**Kick-off: brushless hub motor wheel for power-assisted wheelchairs**

A regional health authority is tendering for wheelchairs that help the attendant push. Its porters move heavy patients over long corridors and ramps. We will supply the driven wheels, 5,000 a year. The tender fixes the price for its whole term, so our production cost must stay below 130 euros a wheel.

**Performance**
- 24 V, 200 W, 150 rpm and 15 N m, driving and braking electrically in both directions.
- 15 N m must last 20 minutes at a time, starting at 25 °C. Kerbs need 30 N m for a few seconds.
- Two wheels carry a 300 kg vehicle: 1,500 N on each.
- Noise below 55 dB(A) at 1 m, because the chairs pass wards at night.

**Size and fit**
- Outside diameter 170 mm. Mass no more than 4 kg, since staff lift the chairs into vans.
- The fork is 100 mm wide inside. Its legs are 5 mm thick, with open slots 10.1 mm wide. Each side is held by an M12 x 1.25 nut, tightened to 30 N m.
- The controller sits on the vehicle. It gives three phases, limited to 32 A for seconds. It expects three rotor position signals, 120 electrical degrees apart, on a 5 V supply, and it has an input for motor temperature.

**Use and care**
- Indoors and on outdoor paths, with wet ramps and street dust: IP54.
- No punctures, and no pressure to check.
- The authority's own workshops must be able to open the wheel, clean it, lubricate it and close it again with hand tools.

The choice of layout, materials, processes and suppliers is open. Please show how each target is met, and say plainly what still needs a test, because the tender asks for evidence.

## Design

Stations are in mm along the axle from the tyre's middle plane, positive toward the cable.

## What the wheel has to carry

- Speed: 150 rpm on 170 mm is π x 0.17 x 150 / 60 = 1.3 m/s, or 4.8 km/h.
- Power: 15 N m at 150 rpm is 236 W, which covers the 200 W rating.
- Push: 15 / 0.085 = 176 N at the tread, and twice that at the peak.
- Weight: 1,500 N, shared almost equally by two wheel bearings.

## Getting 15 N m into a 100 mm fork

**1. A geared motor.** Direct drive has fewer pieces and no gear noise. At a rated shear of 12.3 kPa in the air gap, with the gap at 50 mm radius, 15 N m needs 15 / (2π x 0.05² x 12,300) = 78 mm of stack. With coil ends and walls that fills nearly the whole fork. Copper, magnets and laminations would grow more than threefold from 0.77 kg, which breaks the 4 kg limit and the cost aim. A 4.5:1 reduction cuts the motor's torque to 3.3 N m at 675 rpm, and a 22 mm stack gives that.

**2. The rotor outside the stator.** With the same 21 mm depth of teeth and yoke inside a 100 mm circle, an inner rotor's gap would lie at 29 mm radius. Torque goes with radius squared, so the stack would need about 51 mm. The outer rotor has its gap at 44 mm. It also leaves the stator's middle hollow, and the rotor bearings go there.

**3. One planetary stage with a standing carrier.** The sun has 24 teeth, the three planets 42 and the ring 108, module 0.9, so 108 / 24 = 4.5. Taking the output from the carrier would give 5.5, but the ring would then need its own wall back to the axle. With the ring in the shell and the planet pins fixed, the housing itself is the output. It reverses and brakes through the same teeth.

## Teeth for quiet running and kerbs

**4. Nylon planets between steel gears.** Steel planets would be stronger but louder. At 30 N m each mesh carries 30 / 0.0486 / 3 = 206 N. On the 13 mm that sun and planet share, that is 206 / (13 x 0.9 x 0.39) = 45 MPa at the tooth root, if all three share equally. Damp glass-filled PA6 breaks near 110 MPa at 23 °C; its strength when warm, under uneven and reversing load, must be worked out before release. Nylon teeth are made 0.1 thicker and the steel ones thinner.

**5. Sintered sun, ring and carrier.** Cutting 108 internal teeth takes machine time on every ring. Pressing powder forms them in one stroke, which serves the cost aim at 5,000 a year.

**6. Carrier to axle by a 6 mm spring pin.** The carrier holds 30 + 30 / 4.5 = 37 N m. At the 15 mm journal that is 4.9 kN in double shear, against the pin's 26 kN.

## A motor for 24 V and 32 A

**7. 18 slots, 20 magnets, 0.5 mm air gap.** Each phase is one 1.4 mm wire with 12 turns on each of six teeth. Only four joints remain: three leads and the star point. I estimate 160 rpm at 15 N m with 15 A. In proportion, 30 N m needs 30 of the controller's 32 A. Saturation takes more, so the peak torque at 32 A has still to be calculated with it.

**8. Heat.** A phase has 0.057 ohm (5.1 m of wire), so two conducting phases lose 2 x 15² x 0.057 = 26 W cold. I estimate about 106 °C in the winding after half an hour. A thermistor in a slot lets the controller reduce current from 110 °C.

**9. Three Hall latches, 60° apart.** With ten pole pairs this gives the 120 electrical degrees that the controller expects. They hang from a curved board over the coil ends.

## An axle that is also the cable duct

**10. The cable runs through the axle.** The housing turns round both ends of the axle, so the 6 mm cable enters a 7 mm bore at the tip. Its cores leave by a slanted hole between the cover bearing and the stator.

**11. Hardened 42CrMo4.** A nut at 30 N m pulls about 30 / (0.2 x 0.012) = 12.5 kN. The bored thread has about 47 mm² left, so it sees about 270 MPa, and mild steel would yield. Under 1,500 N the worst bending is at the cross hole: 8.4 N m / 106 mm³ = 80 MPa, or under 200 with the hole's notch. The bored thread governs: with up to 45 MPa of bending and the nut's twist it sees about 350 MPa. Hardened and tempered, 42CrMo4 yields at about 750.

**12. Width.** The housing runs from -48 to +48. The fork legs stand at -51 and +49, which leaves 3 mm and 1 mm to the turning faces.

## Housing, tyre and water

**13. Shell and cover in die-cast A380.** Casting gives the tyre channel, ribs and bosses with little machining, and aluminium keeps the mass down. Six M4 screws join the two.

**14. A solid natural rubber tyre, cured onto the shell.** An air tyre rides softer but punctures. The bond carries only 30 / 0.059 = 510 N over some 15,500 mm².

**15. Seals.** The wheel bearings' rubber seals close both bosses, an O-ring closes the cover joint, and resin fills the axle round the cable.

## Making

- Die-cast and machined, A380: shell, cover, stator hub, rotor bell.
- Sintered steel: sun, ring gear, carrier.
- Turned: axle (then milled, hardened and ground), planet pins, rotor ring, bearing spacer.
- Stamped: 63 laminations of 0.35, interlocked in the die. Slot liners are die-cut and folded.
- Injection moulded, PA6-GF30: planets, slot insulators.
- Rubber moulded: tyre.
- Etched and soldered: Hall board.
- Bought: seven bearings (6003, 6002, two 6802, three 608), magnets, wire, circlips, spring pin, screws, seals, cable and plugs.

## Assembly

1. Press the lamination pack on its hub. Add insulators and liners, wind, and fit the Hall board.
2. Press the stator on the axle, draw in and solder the cable, and pot it.
3. Build the rotor. Slide on the wave washer, then the rotor in a guide, against the magnets' pull, and fit its circlip.
4. Screw on the sun and fit the second circlip. Slide on the carrier with its planets and drive in the spring pin. Add the shim that sets end play below 0.1.
5. Slide the shell, with tyre, ring gear and far bearing, over the greased planets.
6. Pass the cover over the cable and tighten six screws with threadlocker. Add the far washer and nut, then crimp on the cable's plugs.

For service, the nuts and six screws come off. The cover's bearing has a 17 mm bore and passes the 8.5 mm plug. The shell then slides off the planets.

## Check against the brief

| Target | Verdict |
|---|---|
| 24 V, 200 W, 150 rpm, 15 N m | To be tested; 160 rpm estimated, a thin margin to recalculate for a hot winding and a low battery |
| 15 N m for 20 minutes | To be tested; 106 °C estimated after 30 |
| 30 N m peak | To be tested on warm, damp planets; 45 MPa at the root, and 30 of the 32 A |
| Electric drive and braking both ways | Met by layout: no freewheel |
| 1,500 N | Axle met, 350 of 750 MPa; bearings met, 750 N each against 2.85 kN static (6002); tyre and housing to be tested |
| 55 dB(A) | To be tested |
| 170 mm diameter | Met, 170 over the mould seam |
| 4 kg | Met, 3.5 kg |
| Fork | Met; 10 mm flats in 10.1 slots |
| Controller signals | Position met, 120° apart on 5 V; ask whether the temperature input reads a 10k NTC |
| IP54 | To be tested |
| No punctures | Met |
| Opening with hand tools | Met; the screws need fresh threadlocker, and replacing bearings needs a press |
| 130 euros | Not costed, so quotes for pieces, tools and assembly must come first; served by the small geared motor, sintered gears and die castings |

Weak spots:
- Nothing holds the wheel without current, so the vehicle needs a parking brake that applies itself. This hazard stays open until the buyer confirms one.
- 15 N m is a half-hour rating, not a continuous one.
- Nylon swells with damp, so the gears start with backlash to spare.
- Folding the slot liners one by one is slow.

design.py (build123d, millimetres) builds the pieces and their assembly, and ends with product, the parts list, where each made piece names the folder of its shop programs. Its other words: bodies: what moves as one, the first standing still; joins: how the copies of a body hold; joints: a tree, each at 0 in the pose drawn; flexible: thin and springy; couples: gears, screws, belts and cables; cables: drawn only; order: each copy with the way it comes from, and how far; show: about six seconds of the product at work; stands: false if it is held, hung or bolted down; mounted: what a wall, door or bench holds; set: formed after fitting; beside: lies by the product; part_of: the larger machine; in_place: wound, tied or threaded where it sits; carries: the load of its use; yearly: how many are made in a year; spec: the ratings, loads, sizes and flows of such a product; drives: what moves each axis. Part 1 of 2:

FILE: design.py
"""6.5-inch geared brushless hub motor wheel: 24 V, 200 W, 150 rpm, 15 N m.

Every round piece is built about z, the axle. Sizes that end in _Z are stations along
the axle, from the tyre's middle plane toward the cable.
"""
import math

from build123d import *
from build123d.topology import SkipClean


WHEEL_TURN = 5.5
AXLE_TURN = -27
LOOSE_NUT_AT = (33, 7.5, 0)
LOOSE_WASHERS_AT = ((180, -120, 0), (180, -150, 0))
LEAD_IN = 0.5
EDGE = 0.3
PRESS, KNURL_PRESS = 0.04, 0.03  # a side, on press fits between made pieces

# Tyre
TYRE_R = 85
TYRE_HALF = 23.5
CROWN_R = 35
SIDEWALL_Z = 23
SIDE_RIB_R = 75
CROWN_SEAM_W, CROWN_SEAM_H = 0.4, 0.2  # the mould's seam round the crown
TREAD_PITCHES = 54
TREAD_TURN = 1.4
# Each pitch has a fine S-shaped cross groove, which a narrow land breaks outside each of its four ticks, and two short shoulder grooves.
# Places on the tread, from the crown out: degrees round the tyre, station.
INNER_TICK, OUTER_TICK = (1.3, 3), (3.6, 11.7)
TICK_REACH = (1.8, 1.4)  # the inner and the outer tick, so many degrees each way
MIDDLE_GROOVE = ((2.2, 5.6), (3, 8.5), OUTER_TICK)
OUTER_GROOVE = ((3.9, 14.2), (4.3, 18), (4.4, 21.8))
SHOULDER_GROOVE_Z = 16.3
GROOVE_W, GROOVE_DEPTH, GROOVE_DRAFT = 1.4, 1.2, 25
TICK_DEPTH, SHOULDER_DEPTH = 1.3, 1.5
TIP_DEPTH = 0.2  # on the shoulder the floors rise to this, so that the grooves taper out to a width of 0.5

# Shell
RIM_R = 70
RIM_Z = 25
SEAT_R = 59
SEAT_Z, SEAT_DRAFT = 21.5, 3
LUG_R, LUG_W, LUG_Z, LUG_FLANK = 62, 4, 17.5, 45  # under each screw a lug stands up from the seat and keys the tyre
NECK_R = 62
SEAM_Z = 28
BORE_R = 54
GEAR_ROOM_R = 50.5
FAR_FACE_Z = -37
FAR_WALL = 4
FAR_BOSS_R = 21
FAR_BOSS_Z = -48
FAR_LIP_R, FAR_LIP = 14.5, 1.5

# Cover
LEDGE_Z = 31
CONE_FOOT_R = 58
CONE_TOP_R = 46
FACE_Z = 43
BOSS_R = 23.5
BOSS_EDGE_Z = 46
BOSS_TOP_R = 20
BOSS_Z = 48
LIP_R = 15
LIP = 2
COVER_WALL = 3
SPIGOT_PLAY = 0.02  # a side
SPIGOT_Z = 22.5
SPIGOT_IN_R = 51.5
INNER_BOSS_R = 20.5
RIBS, RIB_W, RIB_H, RIB_END_R = 6, 3, 3, 36
RIB_DRAFT = 6
ORING_BORE, ORING_CORD, ORING_Z = 105, 1.5, 25
ORING_GROOVE_W, ORING_GROOVE_DEPTH = 2.1, 1.15

# Cover screws: JIS B 1111 M4 x 10
SCREWS = 6
SCREW_R = 58.5
SCREW_D, SCREW_PITCH, SCREW_L = 4, 0.7, 10  # the shank
SCREW_HEAD_D, SCREW_HEAD_H = 7, 2.6
SCREW_HOLE_D = 4.5
POCKET_D, POCKET_Z = 8, 30.8
SCREW_TAP_DEPTH, SCREW_DRILL_DEPTH = 8.5, 10.5

# Ball bearings: bore, outside, width, outside of the inner ring
COVER_BEARING = (17, 35, 10, 22.8)  # 6003
FAR_BEARING = (15, 32, 9, 20.4)  # 6002
ROTOR_BEARING = (15, 24, 5, 17.9)  # 6802
PLANET_BEARING = (8, 22, 7, 12.5)  # 608
WHEEL_SEAT_PRESS, ROTOR_SEAT_PRESS = 0.007, 0.005  # a side: the turning outer rings sit tight, N7 and M7
JOURNAL_PLAY = 0.005  # a side: the standing inner rings slide on, g6
COVER_SEAT_R, FAR_SEAT_R = COVER_BEARING[1] / 2 - WHEEL_SEAT_PRESS, FAR_BEARING[1] / 2 - WHEEL_SEAT_PRESS
ROTOR_SEAT_R = ROTOR_BEARING[1] / 2 - ROTOR_SEAT_PRESS
COVER_BEARING_Z = BOSS_Z - LIP - COVER_BEARING[2]
FAR_BEARING_Z = FAR_BOSS_Z + FAR_LIP
ROTOR_BEARING_Z = -1
SPACER_L, SPACER_IN_R, SPACER_PLAY = 5, 10.5, 0.05  # between their outer rings only, so that the wave washer's push passes through the balls
ROTOR_BEARINGS_END_Z = ROTOR_BEARING_Z + 2 * ROTOR_BEARING[2] + SPACER_L

# Circlips to DIN 471 and 472: groove diameter, groove width, thickness, back, lug height, lug width, gap, plier hole
AXLE_CLIP = (14.4, 1.3, 1.2, 1.75, 3)  # SW 15, which has no lugs: the first four sizes and the gap
PIN_CLIP = (7.6, 0.9, 0.8, 1.5, 3.2, 2.4, 1.8, 1.2)  # 8 x 0.8
PLANET_CLIP = (23, 1.1, 1, 2.5, 4.2, 4, 5.1, 2)  # 22 x 1, for a bore
WAVE_ID, WAVE_OD, WAVE_T, WAVE_H = 15.3, 18.6, 0.25, 1  # its height as fitted; free, it is 1.9
SHIM_OD, SHIM_T = 21, 0.5  # DIN 988; picked in steps of 0.1 to leave the wheel under 0.1 of end play

# Axle: both ends M12 x 1.25 with flats, for a fork 100 wide inside with legs of 5 and slots of 10.1; the nuts take 30 N m.
# From the cable side's shoulder out: spacer washer, fork leg, tab washer, nut. From the far shoulder out: tab washer, fork leg, nut.
AXLE_D, AXLE_PITCH, FLATS = 12, 1.25, 10
TIP_Z, TIP_R, TIP_TAPER = 80, 4.8, 4
SHOULDER_Z = 46.5
FLAT_Z = 47.5
THREAD_Z = 49
COLLAR_R = 10.5
COLLAR_Z = 24.5
KNURL_R = 9
KNURL_Z = ROTOR_BEARINGS_END_Z + WAVE_H
FORK_W, FAR_TIP_Z = 100, -75
CABLE_BORE_D, CABLE_BORE_POINT = 7, 140
CENTRE_DEPTH, CENTRE_ANGLE = 3, 60  # the centre hole in the far end
CABLE_EXIT_D, CABLE_EXIT_Z, CABLE_EXIT_ANGLE = 6.8, 36, 60  # the slanted hole meets the bore here
SPOT_FACE_D, SPOT_FACE_AT = 8, 9.5  # its drill starts on a spot face, that far along it from the bore's axis
NUT_AF, NUT_H, NUT_FLANGE_D, NUT_FLANGE_T = 18, 12, 26, 1.8  # DIN 6923
WASHER_D, WASHER_T, WASHER_TAB, WASHER_PLAY = 26, 3, 2.5, 0.2
SPACER_WASHER = (13, 24, 2.5)  # ISO 7089; it keeps the fork 1 clear of the turning cover
FAR_SHOULDER_Z = SHOULDER_Z + SPACER_WASHER[2] - FORK_W + WASHER_T

# Stator
SLOTS = 18
SHEETS, SHEET_T = 63, 0.35
STACK = SHEETS * SHEET_T
STACK_Z = 6
STACK_END_Z = STACK_Z + STACK
STATOR_R, STATOR_BORE_R = 44, 23
TOOTH_W, TOOTH_ROOT, TOOTH_NECK, TOOTH_HORN = 5.8, 27, 41, 42
SLOT_MOUTH, SLOT_CORNER = 2.4, 0.5
TAB_W, TAB_H, TAB_PLAY = 3.9, 1, 0.1  # keys the stack to its hub
HALL_ANGLES = (-60, 0, 60)  # 120 electrical degrees apart
HALL_NOTCH_W, HALL_NOTCH_X = 4.2, 42.4
PEGS, PEG_R, PEG_D, PEG_H, PEG_PRESS = 6, 28, 2, 0.2, 0.01  # half-sheared; each sits in the pit of the next sheet
HUB_IN_R, HUB_FLANGE_R, HUB_FLANGE_T = 20, 24.5, 4
HUB_WEB_Z, HUB_WEB_T = 17.5, 3
HUB_BOSS_R, HUB_BOSS_Z, HUB_END_Z = 12, 16.5, 29
DIE_DRAFT = 2
INSULATOR_T, INSULATOR_IN_R, INSULATOR_OUT_R, INSULATOR_PLAY = 1.2, 24.6, 42.3, 0.1
GUARD_X, GUARD_T, GUARD_W, GUARD_H, GUARD_DRAFT = 41.3, 0.9, 5.5, 4.5, 0.5
POST_X, POST_W = 24.7, 4.3  # the winding runs from coil to coil round these posts
LINER_T, LINER_BEND, LINER_FLAP, LINER_OVER, VARNISH = 0.25, 0.25, 2.8, 0.6, 0.02  # it stands that far over each end of the stack

# Winding: each phase is one wire, 12 turns in two layers on each of six teeth
WIRE_D, WIRE_PITCH, WIRE_BEND = 1.4, 1.48, 1.6  # the pitch takes in the enamel
INNER_TURNS, OUTER_TURNS, COIL_X = 9, 3, 28
PHASES, GROUP = 3, (-1, 0, 1)  # the teeth of a phase's first three coils; the other three lie opposite
COIL_EXIT, CROSSOVER_R = (31.5, 5.5), 26.65  # where the wire leaves a coil, and its way round the posts
LEAD_R, LEAD_Z = 18.3, 27.5  # its two ends hook down into the hub's pocket

# Hall board
BOARD_IN_R, BOARD_OUT_R, BOARD_HALF_ANGLE, BOARD_T, BOARD_CORNER = 31, 45, 73, 1, 1.5
BOARD_Z = STACK_END_Z + GUARD_H
HALL_W, HALL_T, HALL_H, HALL_SINK = 4, 1.5, 3, 1  # TO-92S, its top below the stack's end
HALL_LEG, HALL_LEG_PITCH, HALL_HOLE_D = 0.4, 1.27, 0.75
HALL_X = HALL_NOTCH_X + HALL_T / 2
PAD_R, PAD_TURN, PAD_STEP, PAD_HOLE_D = 43.4, 30, 4, 0.6  # the sensor cores are soldered in these holes
STATOR_TURN = -PAD_TURN  # so that the holes lie in line with the axle's slanted hole
NTC_R, NTC_TURN, NTC_BEAD = 34, -30, (3, 1.8, 4)  # the thermistor lies in a slot between two phases
NTC_LEG, NTC_LEG_PITCH, NTC_HOLE_D = 0.3, 1.9, 0.7
LEG_OVER = 0.8  # legs are clipped that far over the board
BEAD_X, BEAD_SIZE, BEAD_PITCH = 33.5, (4, 9, 1.6), 1.2  # holds the sensor cores down on the board

# Rotor
MAGNETS, MAGNET_T, MAGNET_L, MAGNET_ARC, MAGNET_GLUE, AIR_GAP = 20, 2.5, 22, 16, 0.02, 0.5
YOKE_IN_R = STATOR_R + AIR_GAP + MAGNET_T
ROTOR_R, YOKE_L = 50, 28.5
BELL_Z, BELL_WALL, BELL_RIM_T = -3, 3, 2
BELL_HUB_R, BELL_LIP_R, BELL_LIP = 15, 10.25, 1.5
WINDOWS, WINDOW_R, WINDOW_D = 6, 32, 18
SUN_SCREWS, SUN_SCREW_R, SUN_BOSS_D = 3, 15.5, 6  # ISO 10642 M3 x 8
SUN_SCREW_D, SUN_SCREW_PITCH, SUN_SCREW_L, SUN_SCREW_HEAD_D, SUN_HOLE_D = 3, 0.5, 8, 6.72, 3.4
SUN_TAP_DEPTH, SUN_DRILL_DEPTH = 6.5, 8.5

# Gears: ring / sun = 4.5
MODULE, PRESSURE_ANGLE = 0.9, 20
SUN_TEETH, PLANET_TEETH, PLANETS = 24, 42, 3
RING_TEETH = SUN_TEETH + 2 * PLANET_TEETH
PLANET_R = MODULE * (SUN_TEETH + PLANET_TEETH) / 2
BACKLASH, NYLON_EXTRA = 0.16, 0.1  # the nylon teeth are that much thicker, and the steel ones give it up with the backlash
STEEL_THINNING = BACKLASH + NYLON_EXTRA
SUN_ROOT_FILLET = 0.5  # two to a gap, with a land between them, so that the tips of a warm, damp planet run clear
TOOTH_LEAD, TOOTH_LEAD_H, PUNCH_LAND = 0.8, 1.5, 0.2  # the chamfer on tooth ends that slide into mesh: along and down the tooth
GEAR_Z, FACE_W = -14, 14  # the planets' middle plane and width
RING_W, RING_R = 15, 53.5
RING_PILOT_R, RING_PILOT_L = 53.3, 4.5  # the rest is straight-knurled
RING_KNURL_RISE = 0.1  # its crests stand that proud, within 0.02, and bite into the shell
RING_CLOSURE = 0.08  # a side: the ring closes by up to so much as it is pressed in, and its teeth are formed that much further out
RING_Z = GEAR_Z - RING_W / 2
SUN_BORE_R, SUN_FLANGE_R, SUN_FLANGE_T, SUN_SPIGOT_PLAY = 7.75, 20, 3, 0.015
SUN_FLANGE_Z = BELL_Z - SUN_FLANGE_T
SUN_END_Z = SUN_FLANGE_Z - FACE_W
SUN_SPIGOT_Z = ROTOR_BEARING_Z - 0.2  # short of the bearing, so that the flange seats
PLANET_LIP_R, PLANET_PRESS = 9.5, 0.04
PLANET_HUB_R, PLANET_RIM_R, PLANET_WEB = 13.2, 15.3, 3  # cored out from both faces
CARRIER_R, CARRIER_T, CARRIER_Z, CARRIER_HUB_R = 39, 5, -23, 14
CARRIER_END_Z = FAR_BEARING_Z + FAR_BEARING[2] + SHIM_T
CROSS_PIN_D, CROSS_PIN_L, CROSS_PIN_WALL, CROSS_PIN_SLOT, CROSS_PIN_TAPER = 6, 26, 1.2, 0.72, 1.3  # ISO 8752; the carrier's peak 37 N m is 4.9 of its 26 kN
CROSS_PIN_Z = -31.5
PIN_COLLAR_R, PIN_PRESS, PIN_PLAY, PIN_HEAD, PIN_TIP = 5.5, 0.01, 0.01, 0.8, 2
PLANET_BEARING_Z = GEAR_Z - PLANET_BEARING[2] / 2
PLANET_CLIP_Z = PLANET_BEARING_Z - PLANET_CLIP[2]
ROTOR_CLIP_Z = ROTOR_BEARING_Z - AXLE_CLIP[2]

# Cable
CABLE_D = 6
PHASE_D, SENSOR_D = 2, 0.8  # 1.5 and 0.08 mm2
CORES_R, SENSOR_CORES_R, SENSOR_CORES_SPREAD = 1.16, 2.1, 12  # three phase cores, with two sensor cores in each gap
JACKET_END_Z, CORE_BEND_R = 43, 6.5
CORE_SLEEVE_D, CORE_SLEEVE_BORE, CORE_SLEEVE_END = 5.7, 5.1, 12  # it ends that far along the slanted hole
SLEEVE_D, INNER_SLEEVE_D = 7.6, 6.8
SLEEVE_IN = 10  # how far it reaches into the axle
SLEEVE_STRAIGHT, SLEEVE_BEND_R, SLEEVE_STEP_ANGLE, SLEEVE_END_ANGLE = 2, 78, 11, 19
DROOP_TURN = 131
DROOP_R, DROOP_ANGLE = 38, 68
CABLE_END = (152, -80, 3)
TERMINAL_D, TERMINAL_L, TERMINAL_PIN_D, TERMINAL_PIN_L = 6, 14, 4, 9
SENSOR_PLUG = (8.5, 24, 6.5, 7, 3.8, 1)  # 8 mm snap-in: diameter and length of body and nose, circle and size of its six contacts
TAIL_L, TAIL_STEP, TAIL_SPREAD = 20, 25, 7  # the tails are staggered, so that nut and washers pass their plugs one by one

UP = (Align.CENTER, Align.CENTER, Align.MIN)


def polar(r, degrees):
    return r * math.cos(math.radians(degrees)), r * math.sin(math.radians(degrees))


def lean(height, degrees):
    """How far a drafted wall of that height leans."""
    return height * math.tan(math.radians(degrees))


def broken(corners):
    """An outline with its corners broken. A corner is (r, z), (r, z, "C", chamfer) or (r, z, "R", radius).
    Gives (point, via) pairs; via is the middle of the arc that ends at the point, or None."""
    path = []
    for k, (r, z, *cut) in enumerate(corners):
        at = Vector(r, z)
        if not cut or k in (0, len(corners) - 1):
            path.append((at, None))
            continue
        back, on = ((Vector(*corners[k + way][:2]) - at).normalized() for way in (-1, 1))
        half = math.radians(back.get_angle(on)) / 2
        kind, size = cut
        leg = size if kind == "C" else size / math.tan(half)
        via = at + (back + on).normalized() * (size / math.sin(half) - size) if kind == "R" else None
        path += [(at + back * leg, None), (at + on * leg, via)]
    return path


def half_section(corners):
    """The sketch from which a round piece is revolved about z."""
    path = broken(corners)
    with BuildSketch(Plane.XZ) as section:
        with BuildLine():
            for (start, _), (end, via) in zip(path, path[1:] + path[:1]):
                if via is not None:
                    ThreePointArc(start, via, end)
                elif (end - start).length > 1e-6:
                    Line(start, end)
        make_face()
    return section.sketch


def gear_outline(teeth, thinning, gaps=False, shift=0, root_fillet=0):
    """Involute teeth, the first on +x, their profile shifted that far outward. With gaps: the room inside a ring gear."""
    pitch, step = MODULE * teeth / 2, 360 / teeth
    base = pitch * math.cos(math.radians(PRESSURE_ANGLE))
    above, below = (1.25, 1) if gaps else (1, 1.25)
    tip, root = pitch + shift + above * MODULE, pitch + shift - below * MODULE
    foot = root if gaps else max(base, root + 0.2 * MODULE)
    radii = (foot, 0.6 * foot + 0.4 * tip, tip)

    def involute(r):
        angle = math.acos(base / r)
        return math.tan(angle) - angle

    thick = math.pi * MODULE / 2 + 2 * lean(shift, PRESSURE_ANGLE) + (thinning if gaps else -thinning)
    halves = [math.degrees(thick / 2 / pitch + involute(pitch) - involute(r)) for r in radii]
    rise = [polar(r, -half) for r, half in zip(radii, halves)]
    fall = [(x, -y) for x, y in rise[::-1]]
    with BuildSketch() as outline:
        with BuildLine(mode=Mode.PRIVATE) as tooth:
            ThreePointArc(*rise)
            ThreePointArc(rise[-1], (tip, 0), fall[0])
            ThreePointArc(*fall)
            if root_fillet:
                land = halves[0] + math.degrees(root_fillet / foot)
                RadiusArc(fall[-1], polar(root, land), root_fillet)
                ThreePointArc(polar(root, land), polar(root, step / 2), polar(root, step - land))
                RadiusArc(polar(root, step - land), polar(foot, step - halves[0]), root_fillet)
            else:
                ThreePointArc(fall[-1], polar(root, step / 2), polar(foot, step - halves[0]))
        make_face([edge.rotate(Axis.Z, k * step) for k in range(teeth) for edge in tooth.edges()])
    return outline.sketch


# ---------------------------------------------------------------- wheel
TREAD_R = TYRE_R - CROWN_SEAM_H
SEAT_ROOT_Z = SEAT_Z - lean(RIM_R - SEAT_R, SEAT_DRAFT)
SHELL_SEAT = [(RIM_R, -SEAT_Z), (SEAT_R, -SEAT_ROOT_Z, "R", 2), (SEAT_R, SEAT_ROOT_Z, "R", 2), (RIM_R, SEAT_Z)]


def crown(z):
    """The tread's radius at station z."""
    return TREAD_R - CROWN_R + math.sqrt(CROWN_R**2 - z**2)


def make_lug():
    """A screw's lug on the tyre seat, on +x; it runs out in a ramp."""
    foot = SEAT_R - 1.5
    high = LUG_R - foot
    with BuildPart() as lug:
        with BuildSketch(Plane.XY.offset(SEAT_Z)):
            with Locations((foot, 0)):
                Trapezoid(LUG_W + 2 * lean(high, LUG_FLANK), high, 90 - LUG_FLANK, rotation=-90, align=(Align.CENTER, Align.MIN))
        extrude(amount=LUG_Z - high - SEAT_Z)
        split(bisect_by=Plane((LUG_R, 0, LUG_Z), z_dir=(-1, 0, 1)))
    return lug.part


def make_tyre_body():
    lug, seam = make_lug(), CROWN_SEAM_W / 2
    side = [(RIM_R, SEAT_Z), (RIM_R, SIDEWALL_Z), (SIDE_RIB_R - LEAD_IN, SIDEWALL_Z), (SIDE_RIB_R, TYRE_HALF), (crown(TYRE_HALF), TYRE_HALF)]
    with BuildPart() as body:
        with BuildSketch(Plane.XZ):
            with BuildLine():
                Polyline(*side)
                ThreePointArc(side[-1], (crown(TYRE_HALF / 2), TYRE_HALF / 2), (crown(seam), seam))
                Polyline((crown(seam), seam), (TYRE_R, seam / 2), (TYRE_R, 0))
                mirror(about=Plane.XZ)
                Line((RIM_R, -SEAT_Z), side[0])
            make_face()
        revolve(axis=Axis.Z)
        revolve(half_section(SHELL_SEAT), Axis.Z)
        with PolarLocations(0, SCREWS):
            add(lug, mode=Mode.SUBTRACT)
    return body.part


def on_tread(angle, z, depth=0):
    """A place on the tread, or that deep under it."""
    core = Vector(polar(TREAD_R - CROWN_R, angle))
    return core + (Vector(*polar(crown(z), angle), z) - core) * (1 - depth / CROWN_R)


def groove_outline(length, width, bow):
    """A round-ended slot along x, its middle bowed that far toward +y."""
    with BuildSketch() as outline:
        with BuildLine():
            ways = [((-s * length / 2, s * width / 2), (0, bow + s * width / 2), (s * length / 2, s * width / 2)) for s in (1, -1)]
            sides = [ThreePointArc(*way) if bow else Line(way[0], way[-1]) for way in ways]
            for side, other in zip(sides, sides[::-1]):
                Spline(side @ 1, other @ 0, tangents=(side % 1, other % 0), tangent_scalars=(2, 2))
        make_face()
    return outline.sketch


def make_groove(way, start_depth, end_depth):
    """A groove with sloping walls: straight between two places on the tread, or an arc through three."""
    start, end = on_tread(*way[0], start_depth), on_tread(*way[-1], end_depth)
    middle = way[1] if len(way) == 3 else [(a + b) / 2 for a, b in zip(*way)]
    run, up = (end - start).normalized(), on_tread(*middle) - on_tread(*middle, 1)
    floor = Plane((start + end) / 2, x_dir=run, z_dir=up - run * up.dot(run))
    bow = floor.to_local_coords(on_tread(*middle)).Y if len(way) == 3 else 0
    sections = [floor.offset(high) * groove_outline((end - start).length, GROOVE_W + 2 * lean(high - GROOVE_DEPTH, GROOVE_DRAFT), bow)
                for high in (0, start_depth + LEAD_IN)]
    with BuildPart() as groove:
        loft(sections)
    return groove.part


def make_tread_pitch():
    """The grooves of one pitch, on +x; its two halves are the same, turned end for end."""
    tip_angle, tip_z = OUTER_GROOVE[-1]
    between = tip_angle - 180 / TREAD_PITCHES
    centre = make_groove(([-v for v in INNER_TICK], INNER_TICK), GROOVE_DEPTH, GROOVE_DEPTH)
    half = [make_groove(MIDDLE_GROOVE, GROOVE_DEPTH, GROOVE_DEPTH), make_groove(OUTER_GROOVE, GROOVE_DEPTH, TIP_DEPTH),
            make_groove(((between, SHOULDER_GROOVE_Z), (between, tip_z)), SHOULDER_DEPTH, TIP_DEPTH)]
    ticks = [make_groove(((angle - reach, z), (angle + reach, z)), TICK_DEPTH, TICK_DEPTH) for (angle, z), reach in zip((INNER_TICK, OUTER_TICK), TICK_REACH)]
    with BuildPart() as pitch:
        add(centre)
        with Locations(Rot(0, 0, 0), Rot(180, 0, 0)):
            add(half + ticks)
    return pitch.part


def make_tyre():
    body, pitch = make_tyre_body(), make_tread_pitch()
    with BuildPart() as tyre:
        add(body)
        with SkipClean(), PolarLocations(0, TREAD_PITCHES, TREAD_TURN):
            add(pitch, mode=Mode.SUBTRACT)
    return tyre.part


FAR_FLOOR_Z = FAR_FACE_Z + FAR_WALL
GEAR_ROOM_BEVEL = 6
GEAR_FLOOR_R = GEAR_ROOM_R - lean(RING_Z - FAR_FLOOR_Z - GEAR_ROOM_BEVEL, 2 * DIE_DRAFT)
SHELL_BORE = [(BORE_R, SEAM_Z, "C", 0.7), (BORE_R, RING_Z + RING_W + 2), (RING_R, RING_Z + RING_W), (RING_R, RING_Z), (GEAR_ROOM_R, RING_Z)]
SHELL_GEAR_ROOM = [(GEAR_FLOOR_R, FAR_FLOOR_Z + GEAR_ROOM_BEVEL, "R", 3), (GEAR_FLOOR_R - GEAR_ROOM_BEVEL, FAR_FLOOR_Z, "R", 3)]
SHELL_BEARING_SEAT = [(FAR_SEAT_R, FAR_FLOOR_Z, "C", LEAD_IN), (FAR_SEAT_R, FAR_BEARING_Z), (FAR_LIP_R, FAR_BEARING_Z)]
SHELL_FAR = [
    (FAR_LIP_R, FAR_BOSS_Z, "C", EDGE), (FAR_BOSS_R, FAR_BOSS_Z, "C", 1.5), (FAR_BOSS_R, FAR_FACE_Z, "R", 1),
    (CONE_TOP_R, FAR_FACE_Z, "R", 1), (CONE_FOOT_R, -RIM_Z, "R", 1), (RIM_R, -RIM_Z, "R", 1)]
SHELL_NECK = [(RIM_R, RIM_Z, "R", 1), (NECK_R, RIM_Z, "R", 0.5), (NECK_R, SEAM_Z, "C", 0.2)]


def make_shell_casting(corners):
    """The shell about that half section, with its screw lugs."""
    lug = make_lug()
    with BuildPart() as shell:
        revolve(half_section(corners + corners[:1]), Axis.Z)
        with PolarLocations(0, SCREWS):
            add(lug)
    return shell.part


def make_shell():
    casting = make_shell_casting(SHELL_SEAT + SHELL_NECK + SHELL_BORE + SHELL_GEAR_ROOM + SHELL_BEARING_SEAT + SHELL_FAR)
    with BuildPart() as shell:
        add(casting)
        with Locations((0, 0, SEAM_Z)), PolarLocations(SCREW_R, SCREWS):
            Hole(SCREW_D / 2, SCREW_TAP_DEPTH)
            Hole((SCREW_D - SCREW_PITCH) / 2, SCREW_DRILL_DEPTH)
    return shell.part


COVER_FLOOR_Z = FACE_Z - COVER_WALL
SPIGOT_R = BORE_R - SPIGOT_PLAY
ORING_GROOVE_R = BORE_R - ORING_GROOVE_DEPTH
INNER_CONE = 8  # its height and width
COVER_OUTSIDE = [
    (LIP_R, BOSS_Z, "C", 0.2), (BOSS_TOP_R, BOSS_Z), (BOSS_R, BOSS_EDGE_Z), (BOSS_R, FACE_Z, "R", 0.8),
    (CONE_TOP_R, FACE_Z, "R", 1), (CONE_FOOT_R, LEDGE_Z), (NECK_R, LEDGE_Z, "C", EDGE)]
COVER_SPIGOT = [
    (NECK_R, SEAM_Z, "C", 0.2), (SPIGOT_R, SEAM_Z),
    (SPIGOT_R, ORING_Z + ORING_GROOVE_W / 2), (ORING_GROOVE_R, ORING_Z + ORING_GROOVE_W / 2),
    (ORING_GROOVE_R, ORING_Z - ORING_GROOVE_W / 2), (SPIGOT_R, ORING_Z - ORING_GROOVE_W / 2), (SPIGOT_R, SPIGOT_Z, "C", LEAD_IN)]
COVER_INSIDE = [(SPIGOT_IN_R, SPIGOT_Z, "C", EDGE), (SPIGOT_IN_R, COVER_FLOOR_Z - INNER_CONE), (SPIGOT_IN_R - INNER_CONE, COVER_FLOOR_Z, "R", 3)]
COVER_INNER_BOSS = [(INNER_BOSS_R + lean(COVER_FLOOR_Z - COVER_BEARING_Z, RIB_DRAFT), COVER_FLOOR_Z, "R", 2), (INNER_BOSS_R, COVER_BEARING_Z)]
COVER_SEAT = [(COVER_SEAT_R, COVER_BEARING_Z, "C", LEAD_IN), (COVER_SEAT_R, BOSS_Z - LIP), (LIP_R, BOSS_Z - LIP)]


def make_cover_rib():
    with BuildPart() as rib:
        for x, high in ((INNER_BOSS_R - 1, RIB_H), (RIB_END_R, 0.1)):
            with BuildSketch(Plane.YZ.offset(x)):
                with Locations((0, COVER_FLOOR_Z + 1)):
                    Trapezoid(RIB_W + 1, high + 1, 90 - 2 * RIB_DRAFT, rotation=180, align=(Align.CENTER, Align.MIN))
        loft()
    return rib.part


def make_cover():
    rib = make_cover_rib()
    with BuildPart() as cover:
        revolve(half_section(COVER_INNER_BOSS[1:] + COVER_SEAT + COVER_OUTSIDE + COVER_SPIGOT + COVER_INSIDE + COVER_INNER_BOSS[:1] + COVER_INNER_BOSS[1:]), Axis.Z)
        with PolarLocations(0, RIBS, 180 / RIBS):
            add(rib)
        with Locations((0, 0, FACE_Z)), PolarLocations(SCREW_R, SCREWS):
            CounterBoreHole(SCREW_HOLE_D / 2, POCKET_D / 2, FACE_Z - POCKET_Z, FACE_Z - SEAM_Z)
    return cover.part


RING_TIP_R = MODULE * (RING_TEETH / 2 - 1) + RING_CLOSURE
RING_PILOT = [(RING_PILOT_R - PUNCH_LAND - EDGE, 0), (RING_PILOT_R - PUNCH_LAND, EDGE), (RING_PILOT_R, EDGE), (RING_PILOT_R, RING_PILOT_L)]
RING_KNURL = [(RING_R + KNURL_PRESS, RING_PILOT_L + 1), (RING_R + KNURL_PRESS, RING_W, "C", EDGE)]
RING_LEAD = [(RING_TIP_R + TOOTH_LEAD_H, RING_W), (RING_TIP_R - TOOTH_LEAD_H, RING_W - 2 * TOOTH_LEAD)]


def ring_outline():
    return gear_outline(RING_TEETH, STEEL_THINNING, gaps=True, shift=RING_CLOSURE)


def make_ring_gear():
    with BuildPart() as ring:
        revolve(half_section([(RING_TIP_R - TOOTH_LEAD_H, 0), *RING_PILOT, *RING_KNURL, *RING_LEAD]), Axis.Z)
        extrude(ring_outline(), RING_W, dir=(0, 0, 1), mode=Mode.SUBTRACT)
    return ring.part


# ---------------------------------------------------------------- axle and stator
AXLE_R = AXLE_D / 2
JOURNAL_R, COVER_JOURNAL_R = FAR_BEARING[0] / 2 - JOURNAL_PLAY, COVER_BEARING[0] / 2 - JOURNAL_PLAY
CLIP_GROOVES_Z = (ROTOR_CLIP_Z, CARRIER_Z + AXLE_CLIP[2] - AXLE_CLIP[1])  # their far flanks; each clip lies on the flank that carries it
CABLE_BORE_Z = CABLE_EXIT_Z - 2
AXLE_BORE = [(0, CABLE_BORE_Z - lean(CABLE_BORE_D / 2, 90 - CABLE_BORE_POINT / 2)), (CABLE_BORE_D / 2, CABLE_BORE_Z), (CABLE_BORE_D / 2, TIP_Z, "C", LEAD_IN)]
CABLE_EXIT = Plane.XY.offset(CABLE_EXIT_Z).rotated((0, 180 - CABLE_EXIT_ANGLE, 0))
CROSS_HOLE = Plane((0, 0, CROSS_PIN_Z), x_dir=(0, 0, 1), z_dir=(1, 0, 0))
AXLE_CENTRE = [(lean(CENTRE_DEPTH, CENTRE_ANGLE / 2), FAR_TIP_Z), (0, FAR_TIP_Z + CENTRE_DEPTH)]
AXLE_NEAR = [
    (TIP_R, TIP_Z), (AXLE_R, TIP_Z - TIP_TAPER), (AXLE_R, SHOULDER_Z, "R", 0.5), (COVER_JOURNAL_R, SHOULDER_Z, "C", LEAD_IN),
    (COVER_JOURNAL_R, COVER_BEARING_Z), (COLLAR_R, COVER_BEARING_Z, "C", EDGE)]
AXLE_FAR = [
    (COLLAR_R, COLLAR_Z, "C", EDGE), (KNURL_R, COLLAR_Z), (KNURL_R, KNURL_Z, "C", LEAD_IN), (JOURNAL_R, KNURL_Z),
    (JOURNAL_R, FAR_SHOULDER_Z, "C", EDGE), (AXLE_R, FAR_SHOULDER_Z), (AXLE_R, FAR_TIP_Z, "C", 1)]


def make_axle():
    with BuildPart() as axle:
        revolve(half_section(AXLE_BORE + AXLE_NEAR + AXLE_FAR + AXLE_CENTRE), Axis.Z)
        for z in CLIP_GROOVES_Z:
            with BuildSketch(Plane.XY.offset(z)):
                Circle(JOURNAL_R + 1)
                Circle(AXLE_CLIP[0] / 2, mode=Mode.SUBTRACT)
            extrude(amount=AXLE_CLIP[1], mode=Mode.SUBTRACT)
        with BuildSketch(CABLE_EXIT):
            Circle(CABLE_EXIT_D / 2)  # the cores leave the bore here
        extrude(amount=SPOT_FACE_AT, mode=Mode.SUBTRACT)
        with BuildSketch(CABLE_EXIT.offset(SPOT_FACE_AT)):
            Circle(SPOT_FACE_D / 2)
        extrude(amount=COLLAR_R, mode=Mode.SUBTRACT)
        for start, end in ((FLAT_Z, TIP_Z), (FAR_SHOULDER_Z, FAR_TIP_Z)):
            with BuildSketch(Plane.XY.offset(start)):
                with PolarLocations(FLATS / 2, 2):
                    Rectangle(AXLE_R, AXLE_D, align=(Align.MIN, Align.CENTER))
            extrude(amount=end - start, mode=Mode.SUBTRACT)
        with Locations(CROSS_HOLE):
            Hole(CROSS_PIN_D / 2)
    return axle.part


HUB_R = STATOR_BORE_R + PRESS
HUB_Z = STACK_Z - HUB_FLANGE_T
HUB_WEB_END_Z = HUB_WEB_Z + HUB_WEB_T
HUB_NEAR_POCKET = [
    (HUB_IN_R, HUB_END_Z), (HUB_IN_R - lean(HUB_END_Z - HUB_WEB_END_Z, 2 * DIE_DRAFT), HUB_WEB_END_Z, "R", 1),
    (HUB_BOSS_R + lean(COLLAR_Z - HUB_WEB_END_Z, 2 * DIE_DRAFT), HUB_WEB_END_Z, "R", 1), (HUB_BOSS_R, COLLAR_Z)]
HUB_FAR_POCKET = [
    (HUB_BOSS_R, HUB_BOSS_Z), (HUB_BOSS_R + lean(HUB_WEB_Z - HUB_BOSS_Z, 2 * DIE_DRAFT), HUB_WEB_Z, "R", 1),
    (HUB_IN_R - lean(HUB_WEB_Z - HUB_Z, DIE_DRAFT), HUB_WEB_Z, "R", 1), (HUB_IN_R, HUB_Z)]
HUB_BORE = [(KNURL_R - KNURL_PRESS, COLLAR_Z, "C", LEAD_IN), (KNURL_R - KNURL_PRESS, HUB_BOSS_Z)]
HUB_SEAT = [(HUB_FLANGE_R - lean(HUB_FLANGE_T, DIE_DRAFT), HUB_Z), (HUB_FLANGE_R, STACK_Z), (HUB_R, STACK_Z), (HUB_R, HUB_END_Z, "C", LEAD_IN)]
HUB_SLOT_W = TAB_W + TAB_PLAY
HUB_SLOT_X = STATOR_BORE_R - TAB_H - TAB_PLAY


def make_stator_hub():
    with BuildPart() as hub:
        revolve(half_section(HUB_SEAT + HUB_NEAR_POCKET + HUB_BORE + HUB_FAR_POCKET), Axis.Z)
        with Locations((-HUB_SLOT_X, 0, HUB_Z)):  # keys the laminations
            Box(HUB_FLANGE_R, HUB_SLOT_W, HUB_END_Z - HUB_Z, align=(Align.MAX, Align.CENTER, Align.MIN), mode=Mode.SUBTRACT)
    return hub.part


def slot_corners():
    """A slot's corners, from its mouth round to its mouth, about +x."""
    tooth = Rot(0, 0, -180 / SLOTS)
    root, neck = ((tooth * Pos(x, TOOTH_W / 2)).position for x in (TOOTH_ROOT, TOOTH_NECK))
    horn = Vector(TOOTH_HORN + LEAD_IN, -SLOT_MOUTH / 2)
    side = [(STATOR_R + 1, horn.Y), *((p.X, p.Y) for p in (horn, neck, root))]
    return side + [(x, -y) for x, y in side[::-1]]


def slot_outline():
    with BuildSketch() as slot:
        Polygon(*slot_corners()[::-1], align=None)
        fillet([v for v in slot.vertices() if v.X < STATOR_R], SLOT_CORNER)
    return slot.sketch


def make_lamination():
    slot = slot_outline()
    with BuildPart() as sheet:
        with BuildSketch():
            Circle(STATOR_R)
            Circle(STATOR_BORE_R, mode=Mode.SUBTRACT)
            with Locations((TAB_H - STATOR_BORE_R, 0)):
                Rectangle(2 * TAB_H, TAB_W, align=(Align.MAX, Align.CENTER))
            with PolarLocations(0, SLOTS, 180 / SLOTS):
                add(slot, mode=Mode.SUBTRACT)
            with Locations(*[Rot(0, 0, angle) * Pos(HALL_NOTCH_X, 0) for angle in HALL_ANGLES]):
                Rectangle(HALL_NOTCH_W, HALL_NOTCH_W, align=(Align.MIN, Align.CENTER), mode=Mode.SUBTRACT)
        extrude(amount=SHEET_T)
        with PolarLocations(PEG_R, PEGS):
            Cylinder(PEG_D / 2, PEG_H, align=UP, mode=Mode.SUBTRACT)
        with Locations((0, 0, SHEET_T)), PolarLocations(PEG_R, PEGS):
            Cylinder(PEG_D / 2 + PEG_PRESS, PEG_H, align=UP)
    return sheet.part


def make_slot_insulator():
    """It lies on the stack's end, z = 0, located by the pegs, with a post and a guard up on each tooth."""
    high = GUARD_H - INSULATOR_T
    draft = lean(high, GUARD_DRAFT)
    with BuildPart() as insulator:
        with BuildSketch():
            Circle(TOOTH_ROOT)
            with PolarLocations(INSULATOR_OUT_R, SLOTS):
                Rectangle(INSULATOR_OUT_R - INSULATOR_IN_R, TOOTH_W, align=(Align.MAX, Align.CENTER))
            Circle(INSULATOR_IN_R, mode=Mode.SUBTRACT)
        extrude(amount=INSULATOR_T)
        with PolarLocations(PEG_R, PEGS):
            Cylinder(PEG_D / 2 + INSULATOR_PLAY, PEG_H + INSULATOR_PLAY, align=UP, mode=Mode.SUBTRACT)
        for x, width in ((POST_X, POST_W), (GUARD_X, GUARD_W)):
            with Locations((0, 0, INSULATOR_T)), PolarLocations(x + GUARD_T / 2, SLOTS):
                Wedge(GUARD_T, high, width, draft, draft, GUARD_T - draft, width - draft, rotation=(90, 0, 0), align=(Align.CENTER, Align.MIN, Align.CENTER))
    return insulator.part


LINER_L = STACK + 2 * LINER_OVER


def liner_corners():
    """The corners of the liner's middle line, from one flap round to the other."""
    wall = [Vector(corner) for corner in slot_corners()[1:-1]]
    for end, neck in ((0, 1), (-1, -2)):
        wall[end] = wall[neck] + (wall[end] - wall[neck]).normalized() * LINER_FLAP
    inward = [(b - a).normalized().cross(Vector(0, 0, 1)) for a, b in zip(wall, wall[1:])]
    return [corner + (a + b) * ((VARNISH + LINER_T / 2) / (1 + a.dot(b))) for corner, a, b in zip(wall, inward[:1] + inward, inward + inward[-1:])]


def make_slot_liner():
    """Film folded to the slot on +x, about the stack's middle."""
    with BuildPart() as liner:
        with BuildSketch():
            with BuildLine():
                FilletPolyline(*liner_corners(), radius=LINER_BEND + LINER_T / 2)
            trace(line_width=LINER_T)
        extrude(amount=LINER_L / 2, both=True)
    return liner.part


HALF = SLOTS // 2
INNER_W = TOOTH_W / 2 + VARNISH + LINER_T + WIRE_PITCH / 2  # to the middle of the wire: the first layer lies on the liner
OUTER_W = INNER_W + WIRE_PITCH * math.sin(math.radians(60))  # and the second in its grooves
INNER_H = LINER_L / 2 + WIRE_BEND
OUTER_H = INNER_H + WIRE_PITCH
START_LEAD, END_LEAD = (GROUP[0] + 0.5) * 360 / SLOTS, (GROUP[-1] + HALF + 0.55) * 360 / SLOTS  # between two posts


def on_tooth(tooth, x, y, z):
    return Vector(x, y, z).rotate(Axis.Z, tooth * 360 / SLOTS)


def coil_corners(tooth, sense, entry_h):
    """The wire's corners round a tooth, about the stack's middle: out along it in the first layer, up over its end, and back in the second."""
    last = COIL_X + (INNER_TURNS - 0.5) * WIRE_PITCH
    sides = ((1, 1), (1, -1), (-1, -1), (-1, 1))
    inner = [(COIL_X + k * WIRE_PITCH, y * INNER_W, z * INNER_H) for k in range(INNER_TURNS) for y, z in sides]
    outer = [(last - (k + (y < 0)) * WIRE_PITCH, y * OUTER_W, z * OUTER_H) for k in range(OUTER_TURNS) for y, z in sides]
    corners = [(COIL_X, INNER_W, entry_h), *inner[1:], (last, 0, (INNER_H + OUTER_H) / 2), *outer]
    return [*(on_tooth(tooth, x, sense * y, z) for x, y, z in corners), on_tooth(tooth, *COIL_EXIT, OUTER_H)]


def group_corners(shift, entry_h):
    """Three neighbouring coils of alternating sense."""
    return [corner for k, tooth in enumerate(GROUP) for corner in coil_corners(tooth + shift, (-1) ** k, OUTER_H if k else entry_h)]


def winding_corners():
    """A phase from its start to its end: one group, the crossover round the posts, the opposite group."""
    tip_h = LEAD_Z - STACK_Z - STACK / 2
    start, end = ([Vector(*polar(LEAD_R, angle), h) for h in (tip_h, OUTER_H)] for angle in (START_LEAD, END_LEAD))
    posts = range(GROUP[-1] + 1, GROUP[0] + HALF + 1)
    crossover = [on_tooth(tooth, CROSSOVER_R, 0, OUTER_H if tooth == posts[0] else INNER_H) for tooth in posts]
    return [*start, *group_corners(0, OUTER_H), *crossover, *group_corners(HALF, INNER_H), *end[::-1]]


def make_phase_winding():
    corners = winding_corners()
    edges, at = [], corners[0]
    for back, corner, on in zip(corners, corners[1:], corners[2:]):
        before, after = (corner - back).normalized(), (on - corner).normalized()
        leg = lean(WIRE_BEND, before.get_angle(after) / 2)
        edges += [Edge.make_line(at, corner - before * leg), Edge.make_tangent_arc(corner - before * leg, before, corner + after * leg)]
        at = corner + after * leg
    with BuildPart() as winding:
        with BuildSketch(Plane(corners[0])):
            Circle(WIRE_D / 2)
        sweep(path=Wire([*edges, Edge.make_line(at, corners[-1])]), clean=False)
    return winding.part


SENSOR_CORES = ("HALL_B", "HALL_A", "TEMP", "GND", "+5V", "HALL_C")  # in the order of their holes
PAD_ANGLES = [PAD_TURN + (k - (len(SENSOR_CORES) - 1) / 2) * PAD_STEP for k in range(len(SENSOR_CORES))]


def make_hall_board():
    with BuildPart() as board:
        with BuildSketch() as outline:
            with BuildLine():
                inner = CenterArc((0, 0), BOARD_IN_R, -BOARD_HALF_ANGLE, 2 * BOARD_HALF_ANGLE)
                outer = CenterArc((0, 0), BOARD_OUT_R, -BOARD_HALF_ANGLE, 2 * BOARD_HALF_ANGLE)
                Line(inner @ 0, outer @ 0)
                Line(inner @ 1, outer @ 1)
            make_face()
            fillet(outline.vertices(), BOARD_CORNER)
            with Locations(*[Rot(0, 0, angle) * Pos(HALL_X, 0) for angle in HALL_ANGLES]), GridLocations(0, HALL_LEG_PITCH, 1, 3):
                Circle(HALL_HOLE_D / 2, mode=Mode.SUBTRACT)
            with Locations(Rot(0, 0, NTC_TURN) * Pos(NTC_R, 0)), GridLocations(NTC_LEG_PITCH, 0, 2, 1):
                Circle(NTC_HOLE_D / 2, mode=Mode.SUBTRACT)
            with Locations(*[polar(PAD_R, angle) for angle in PAD_ANGLES]):
                Circle(PAD_HOLE_D / 2, mode=Mode.SUBTRACT)
        extrude(amount=BOARD_T)
    return board.part


# ---------------------------------------------------------------- rotor and gears
BELL_IN_Z = BELL_Z + BELL_WALL
BELL_END_Z = ROTOR_BEARINGS_END_Z + BELL_LIP
BELL_RIM = [(ROTOR_R, BELL_Z, "C", EDGE), (ROTOR_R, BELL_IN_Z), (YOKE_IN_R + PRESS, BELL_IN_Z), (YOKE_IN_R + PRESS, STACK_Z, "C", LEAD_IN)]
BELL_INSIDE = [
    (YOKE_IN_R - BELL_RIM_T, STACK_Z), (YOKE_IN_R - BELL_RIM_T - lean(STACK_Z - BELL_IN_Z, 2 * DIE_DRAFT), BELL_IN_Z, "R", 1),
    (BELL_HUB_R, BELL_IN_Z, "R", 1), (BELL_HUB_R - lean(BELL_END_Z - BELL_IN_Z, DIE_DRAFT), BELL_END_Z)]
BELL_BORE = [(BELL_LIP_R, BELL_END_Z), (BELL_LIP_R, ROTOR_BEARINGS_END_Z), (ROTOR_SEAT_R, ROTOR_BEARINGS_END_Z), (ROTOR_SEAT_R, BELL_Z, "C", LEAD_IN)]


def make_bell_casting(corners):
    """The bell about that half section, with its screw bosses and windows."""
    with BuildPart() as bell:
        revolve(half_section(corners + corners[:1]), Axis.Z)
        with BuildSketch(Plane.XY.offset(BELL_IN_Z)):
            with PolarLocations(SUN_SCREW_R, SUN_SCREWS):
                Circle(SUN_BOSS_D / 2)
        extrude(amount=SUN_DRILL_DEPTH, taper=DIE_DRAFT)
        with Locations((0, 0, BELL_IN_Z)), PolarLocations(WINDOW_R, WINDOWS, 180 / WINDOWS):
            Cone(WINDOW_D / 2 - lean(2 * BELL_WALL, 3 * DIE_DRAFT), WINDOW_D / 2, 2 * BELL_WALL, align=(Align.CENTER, Align.CENTER, Align.MAX), mode=Mode.SUBTRACT)
    return bell.part


def make_rotor_bell():
    casting = make_bell_casting(BELL_INSIDE + BELL_BORE + BELL_RIM)
    with BuildPart() as bell:
        add(casting)
        with Locations(Plane.XY.offset(BELL_Z).rotated((180, 0, 0))), PolarLocations(SUN_SCREW_R, SUN_SCREWS):
            Hole(SUN_SCREW_D / 2, SUN_TAP_DEPTH)
            Hole((SUN_SCREW_D - SUN_SCREW_PITCH) / 2, SUN_DRILL_DEPTH)
    return bell.part


def make_rotor_ring():
    with BuildPart() as ring:
        with BuildSketch():
            Circle(ROTOR_R)
            Circle(YOKE_IN_R, mode=Mode.SUBTRACT)
        extrude(amount=YOKE_L)
        chamfer(ring.edges().filter_by(GeomType.CIRCLE), LEAD_IN)
    return ring.part


SPACER_R = ROTOR_SEAT_R - SPACER_PLAY


def make_bearing_spacer():
    with BuildPart() as spacer:
        with BuildSketch():
            Circle(SPACER_R)
            Circle(SPACER_IN_R, mode=Mode.SUBTRACT)
        extrude(amount=SPACER_L)
        chamfer(spacer.faces().sort_by(Axis.Z)[-1].outer_wire().edges(), EDGE)
    return spacer.part


SUN_SPIGOT_R = ROTOR_SEAT_R - SUN_SPIGOT_PLAY


def tooth_lead(teeth, face, way):
    """The section that chamfers the tooth ends of an outer gear at that face; way points into the gear."""
    tip = MODULE * (teeth / 2 + 1)
    return half_section([(tip - TOOTH_LEAD_H, face), (tip - PUNCH_LAND, face + way * TOOTH_LEAD), (tip + 1, face + way * TOOTH_LEAD), (tip + 1, face)])


def sun_outline():
    return gear_outline(SUN_TEETH, STEEL_THINNING, root_fillet=SUN_ROOT_FILLET).rotate(Axis.Z, 180 / SUN_TEETH).moved(Pos(0, 0, SUN_END_Z))


def make_sun_gear():
    teeth, lead = sun_outline(), tooth_lead(SUN_TEETH, SUN_END_Z, 1)
    with BuildPart() as sun:
        revolve(half_section([(0, SUN_FLANGE_Z), (SUN_FLANGE_R, SUN_FLANGE_Z), (SUN_FLANGE_R, BELL_Z), (SUN_SPIGOT_R, BELL_Z),
                              (SUN_SPIGOT_R, SUN_SPIGOT_Z, "C", EDGE), (BELL_LIP_R, SUN_SPIGOT_Z), (BELL_LIP_R, BELL_Z), (0, BELL_Z)]), Axis.Z)
        extrude(teeth, SUN_FLANGE_Z - SUN_END_Z, dir=(0, 0, 1))
        revolve(lead, Axis.Z, mode=Mode.SUBTRACT)
        Hole(SUN_BORE_R)
        with Locations(Plane.XY.offset(SUN_FLANGE_Z).rotated((180, 0, 0))), PolarLocations(SUN_SCREW_R, SUN_SCREWS):
            CounterSinkHole(SUN_HOLE_D / 2, SUN_SCREW_HEAD_D / 2, SUN_FLANGE_T, 90)
    return sun.part


PLANET_SEAT_R = PLANET_BEARING[1] / 2 - PLANET_PRESS
PLANET_SEAT_Z = PLANET_BEARING[2] / 2
PLANET_SEAT = [(PLANET_SEAT_R, FACE_W / 2, "C", EDGE), (PLANET_SEAT_R, -PLANET_SEAT_Z), (PLANET_LIP_R, -PLANET_SEAT_Z)]

def make_planet():
    """About its middle plane; the bearing is pressed in from +z, against the lip, and a circlip shuts it in."""
    draft = lean((FACE_W - PLANET_WEB) / 2, DIE_DRAFT)
    core = [(PLANET_HUB_R, FACE_W / 2), (PLANET_HUB_R + draft, PLANET_WEB / 2, "R", 0.5), (PLANET_RIM_R - draft, PLANET_WEB / 2, "R", 0.5), (PLANET_RIM_R, FACE_W / 2)]
    with BuildPart() as planet:
        extrude(gear_outline(PLANET_TEETH, -NYLON_EXTRA), FACE_W / 2, both=True)
        for way in (1, -1):
            revolve(tooth_lead(PLANET_TEETH, -way * FACE_W / 2, way), Axis.Z, mode=Mode.SUBTRACT)
            revolve(half_section([(r, way * z, *cut) for r, z, *cut in core]), Axis.Z, mode=Mode.SUBTRACT)
        revolve(half_section([(0, FACE_W / 2), (PLANET_SEAT_R + 1, FACE_W / 2), *PLANET_SEAT, (PLANET_LIP_R, -FACE_W / 2), (0, -FACE_W / 2)]), Axis.Z, mode=Mode.SUBTRACT)
        with Locations((0, 0, PLANET_SEAT_Z)):
            Cylinder(PLANET_CLIP[0] / 2, PLANET_CLIP[1], align=UP, mode=Mode.SUBTRACT)
    return planet.part


CARRIER_BORE_R = FAR_BEARING[0] / 2


def make_carrier():
    back = CARRIER_Z - CARRIER_T
    with BuildPart() as carrier:
        revolve(half_section([(CARRIER_BORE_R, CARRIER_END_Z), (CARRIER_BORE_R, CARRIER_Z, "C", EDGE), (CARRIER_R, CARRIER_Z), (CARRIER_R, back),
                              (CARRIER_HUB_R, back, "R", 0.4), (CARRIER_HUB_R, CARRIER_END_Z)]), Axis.Z)
        with Locations(CROSS_HOLE):
            Hole(CROSS_PIN_D / 2)
        with Locations(Plane.XY.offset(back).rotated((180, 0, 0))), PolarLocations(PLANET_R, PLANETS):
            CounterSinkHole(PLANET_BEARING[0] / 2, PLANET_BEARING[0] / 2 + PIN_HEAD, CARRIER_T, 90)
        with Locations((0, 0, CARRIER_Z)), PolarLocations(PLANET_R, PLANETS):
            CounterSinkHole(PLANET_BEARING[0] / 2, PLANET_BEARING[0] / 2 + EDGE, CARRIER_T / 2, 90)
    return carrier.part


PIN_R = PLANET_BEARING[0] / 2
PIN_JOURNAL_R = PIN_R - PIN_PLAY
PIN_TAIL_Z = CARRIER_Z - CARRIER_T
PIN_TIP_Z = PLANET_BEARING_Z + PLANET_BEARING[2] + PIN_TIP
PIN_GROOVE_Z = PLANET_BEARING_Z + PLANET_BEARING[2]
PIN_BODY = [
    (PIN_R + PIN_PRESS, CARRIER_Z), (PIN_COLLAR_R, CARRIER_Z), (PIN_COLLAR_R, PLANET_BEARING_Z), (PIN_JOURNAL_R, PLANET_BEARING_Z),
    (PIN_JOURNAL_R, PIN_GROOVE_Z), (PIN_CLIP[0] / 2, PIN_GROOVE_Z), (PIN_CLIP[0] / 2, PIN_GROOVE_Z + PIN_CLIP[1]), (PIN_JOURNAL_R, PIN_GROOVE_Z + PIN_CLIP[1]),
    (PIN_JOURNAL_R, PIN_TIP_Z, "C", EDGE), (0, PIN_TIP_Z)]


def make_planet_pin():
    head = [(0, PIN_TAIL_Z), (PIN_R + PIN_HEAD, PIN_TAIL_Z), (PIN_R + PIN_PRESS, PIN_TAIL_Z + PIN_HEAD - PIN_PRESS)]  # riveted flush
    with BuildPart() as pin:
        revolve(half_section(head + PIN_BODY), Axis.Z)
    return pin.part


# ---------------------------------------------------------------- bought pieces
def make_inner_ring(bore, outside, width, land):
    with BuildPart() as ring:
        with BuildSketch():
            Circle(land / 2)
            Circle(bore / 2, mode=Mode.SUBTRACT)
        extrude(amount=width)
    return ring.part


def make_outer_ring(bore, outside, width, land):
    """With the balls and both seals, which lie a little below its faces."""
    seal_r, race_r = land / 2 + 0.1, (outside - (land - bore)) / 2
    side = [(seal_r, EDGE), (race_r, EDGE), (race_r, 0), (outside / 2, 0)]
    with BuildPart() as ring:
        revolve(half_section(side + [(r, width - z) for r, z in side[::-1]]), Axis.Z)
    return ring.part


def make_snap_ring(groove, slot, thick, back, gap):
    with BuildPart() as ring:
        with BuildSketch():
            Circle(groove / 2 + back)
            Circle(groove / 2, mode=Mode.SUBTRACT)
            Rectangle(gap, groove, align=(Align.CENTER, Align.MAX), mode=Mode.SUBTRACT)
        extrude(amount=thick)
    return ring.part


def make_circlip(groove, slot, thick, back, lug, wide, gap, hole):
    inner, across = groove / 2, (gap + wide) / 2
    with BuildPart() as clip:
        with BuildSketch() as flat:
            with Locations((0, 0.2 * back)):
                Circle(inner + 0.8 * back)
            with Locations((-across, -0.6 * inner), (across, -0.6 * inner)):
                Rectangle(wide, inner + lug, align=(Align.CENTER, Align.MAX))
            Circle(inner + lug, mode=Mode.INTERSECT)
            Circle(inner, mode=Mode.SUBTRACT)
            Rectangle(gap, inner + 2 * lug, align=(Align.CENTER, Align.MAX), mode=Mode.SUBTRACT)
            fillet(flat.vertices(), 0.15 * back)
            down = math.sqrt((inner + lug - hole) ** 2 - across**2)
            with Locations((-across, -down), (across, -down)):
                Circle(hole / 2, mode=Mode.SUBTRACT)
        extrude(amount=thick)
    return clip.part


def make_bore_circlip(groove, slot, thick, back, lug, wide, gap, hole):
    outer, across = groove / 2, (gap + wide) / 2
    reach = outer - lug + hole
    turn = math.degrees(math.asin(across / reach))
    with BuildPart() as clip:
        with BuildSketch() as flat:
            Circle(outer + back)
            with Locations((0, -0.2 * back)):
                Circle(outer - 0.8 * back, mode=Mode.SUBTRACT)
            with Locations(*[Rot(0, 0, side * turn) * Pos(-side * gap / 4, -outer) for side in (-1, 1)]):
                Rectangle(wide + gap / 2, 2 * lug)
            Circle(outer, mode=Mode.INTERSECT)
            Rectangle(gap, groove, align=(Align.CENTER, Align.MAX), mode=Mode.SUBTRACT)
            fillet(flat.vertices(), 0.2 * back)
            with Locations(*[polar(reach, side * turn - 90) for side in (-1, 1)]):
                Circle(hole / 2, mode=Mode.SUBTRACT)
        extrude(amount=thick)
    return clip.part


def make_wave_washer():
    wave = (WAVE_H - WAVE_T) / 2
    rims = [Edge.make_spline([(*polar(d / 2, a), wave + wave * math.cos(math.radians(3 * a))) for a in range(0, 360, 10)], periodic=True)
            for d in (WAVE_ID, WAVE_OD)]
    with BuildPart() as washer:
        extrude(Face.make_surface_from_curves(*rims), amount=WAVE_T, dir=(0, 0, 1))
    return washer.part


def make_shim():
    with BuildPart() as shim:
        Cylinder(SHIM_OD / 2, SHIM_T, align=UP)
        Hole(CARRIER_BORE_R + 0.05)
    return shim.part


def make_spring_pin():
    """About its middle; its slot faces -y, in the line of the load."""
    with BuildPart() as pin:
        Cylinder(CROSS_PIN_D / 2, CROSS_PIN_L)
        chamfer(pin.edges().filter_by(GeomType.CIRCLE), CROSS_PIN_TAPER, CROSS_PIN_WALL / 2)
        Hole(CROSS_PIN_D / 2 - CROSS_PIN_WALL)
        Box(CROSS_PIN_SLOT, CROSS_PIN_D, CROSS_PIN_L, align=(Align.CENTER, Align.MAX, Align.CENTER), mode=Mode.SUBTRACT)
    return pin.part


def make_o_ring():
    with BuildPart() as ring:
        Torus((ORING_BORE + ORING_CORD) / 2, ORING_CORD / 2)
    return ring.part


def make_magnet():
    with BuildPart() as magnet:
        with BuildSketch(Plane.XZ.rotated((0, 0, -MAGNET_ARC / 2))):
            with Locations((STATOR_R + AIR_GAP, 0)):
                Rectangle(MAGNET_T - MAGNET_GLUE, MAGNET_L, align=Align.MIN)
        revolve(axis=Axis.Z, revolution_arc=MAGNET_ARC)
    return magnet.part


def make_cover_screw():
    with BuildPart() as screw:
        revolve(half_section([(0, -SCREW_L), (SCREW_D / 2, -SCREW_L, "C", 0.4), (SCREW_D / 2, 0), (SCREW_HEAD_D / 2, 0),
                              (SCREW_HEAD_D / 2, 0.8 * SCREW_HEAD_H, "R", 1), (SCREW_D / 2, SCREW_HEAD_H), (0, SCREW_HEAD_H)]), Axis.Z)
        for plane in (Plane.XZ, Plane.YZ):  # cross recess, size 2
            with BuildSketch(plane):
                with Locations((0, SCREW_HEAD_H)):
                    Trapezoid(4.2, 2, 55, rotation=180, align=(Align.CENTER, Align.MIN))
            extrude(amount=0.45, both=True, mode=Mode.SUBTRACT)
    return screw.part


def make_sun_screw():
    sink = (SUN_SCREW_HEAD_D - SUN_SCREW_D) / 2
    with BuildPart() as screw:
        revolve(half_section([(0, -SUN_SCREW_L), (SUN_SCREW_D / 2, -SUN_SCREW_L, "C", EDGE), (SUN_SCREW_D / 2, -sink), (SUN_SCREW_HEAD_D / 2, 0), (0, 0)]), Axis.Z)
        with BuildSketch():
            RegularPolygon(1, 6, major_radius=False)
        extrude(amount=-1.3, mode=Mode.SUBTRACT)
    return screw.part
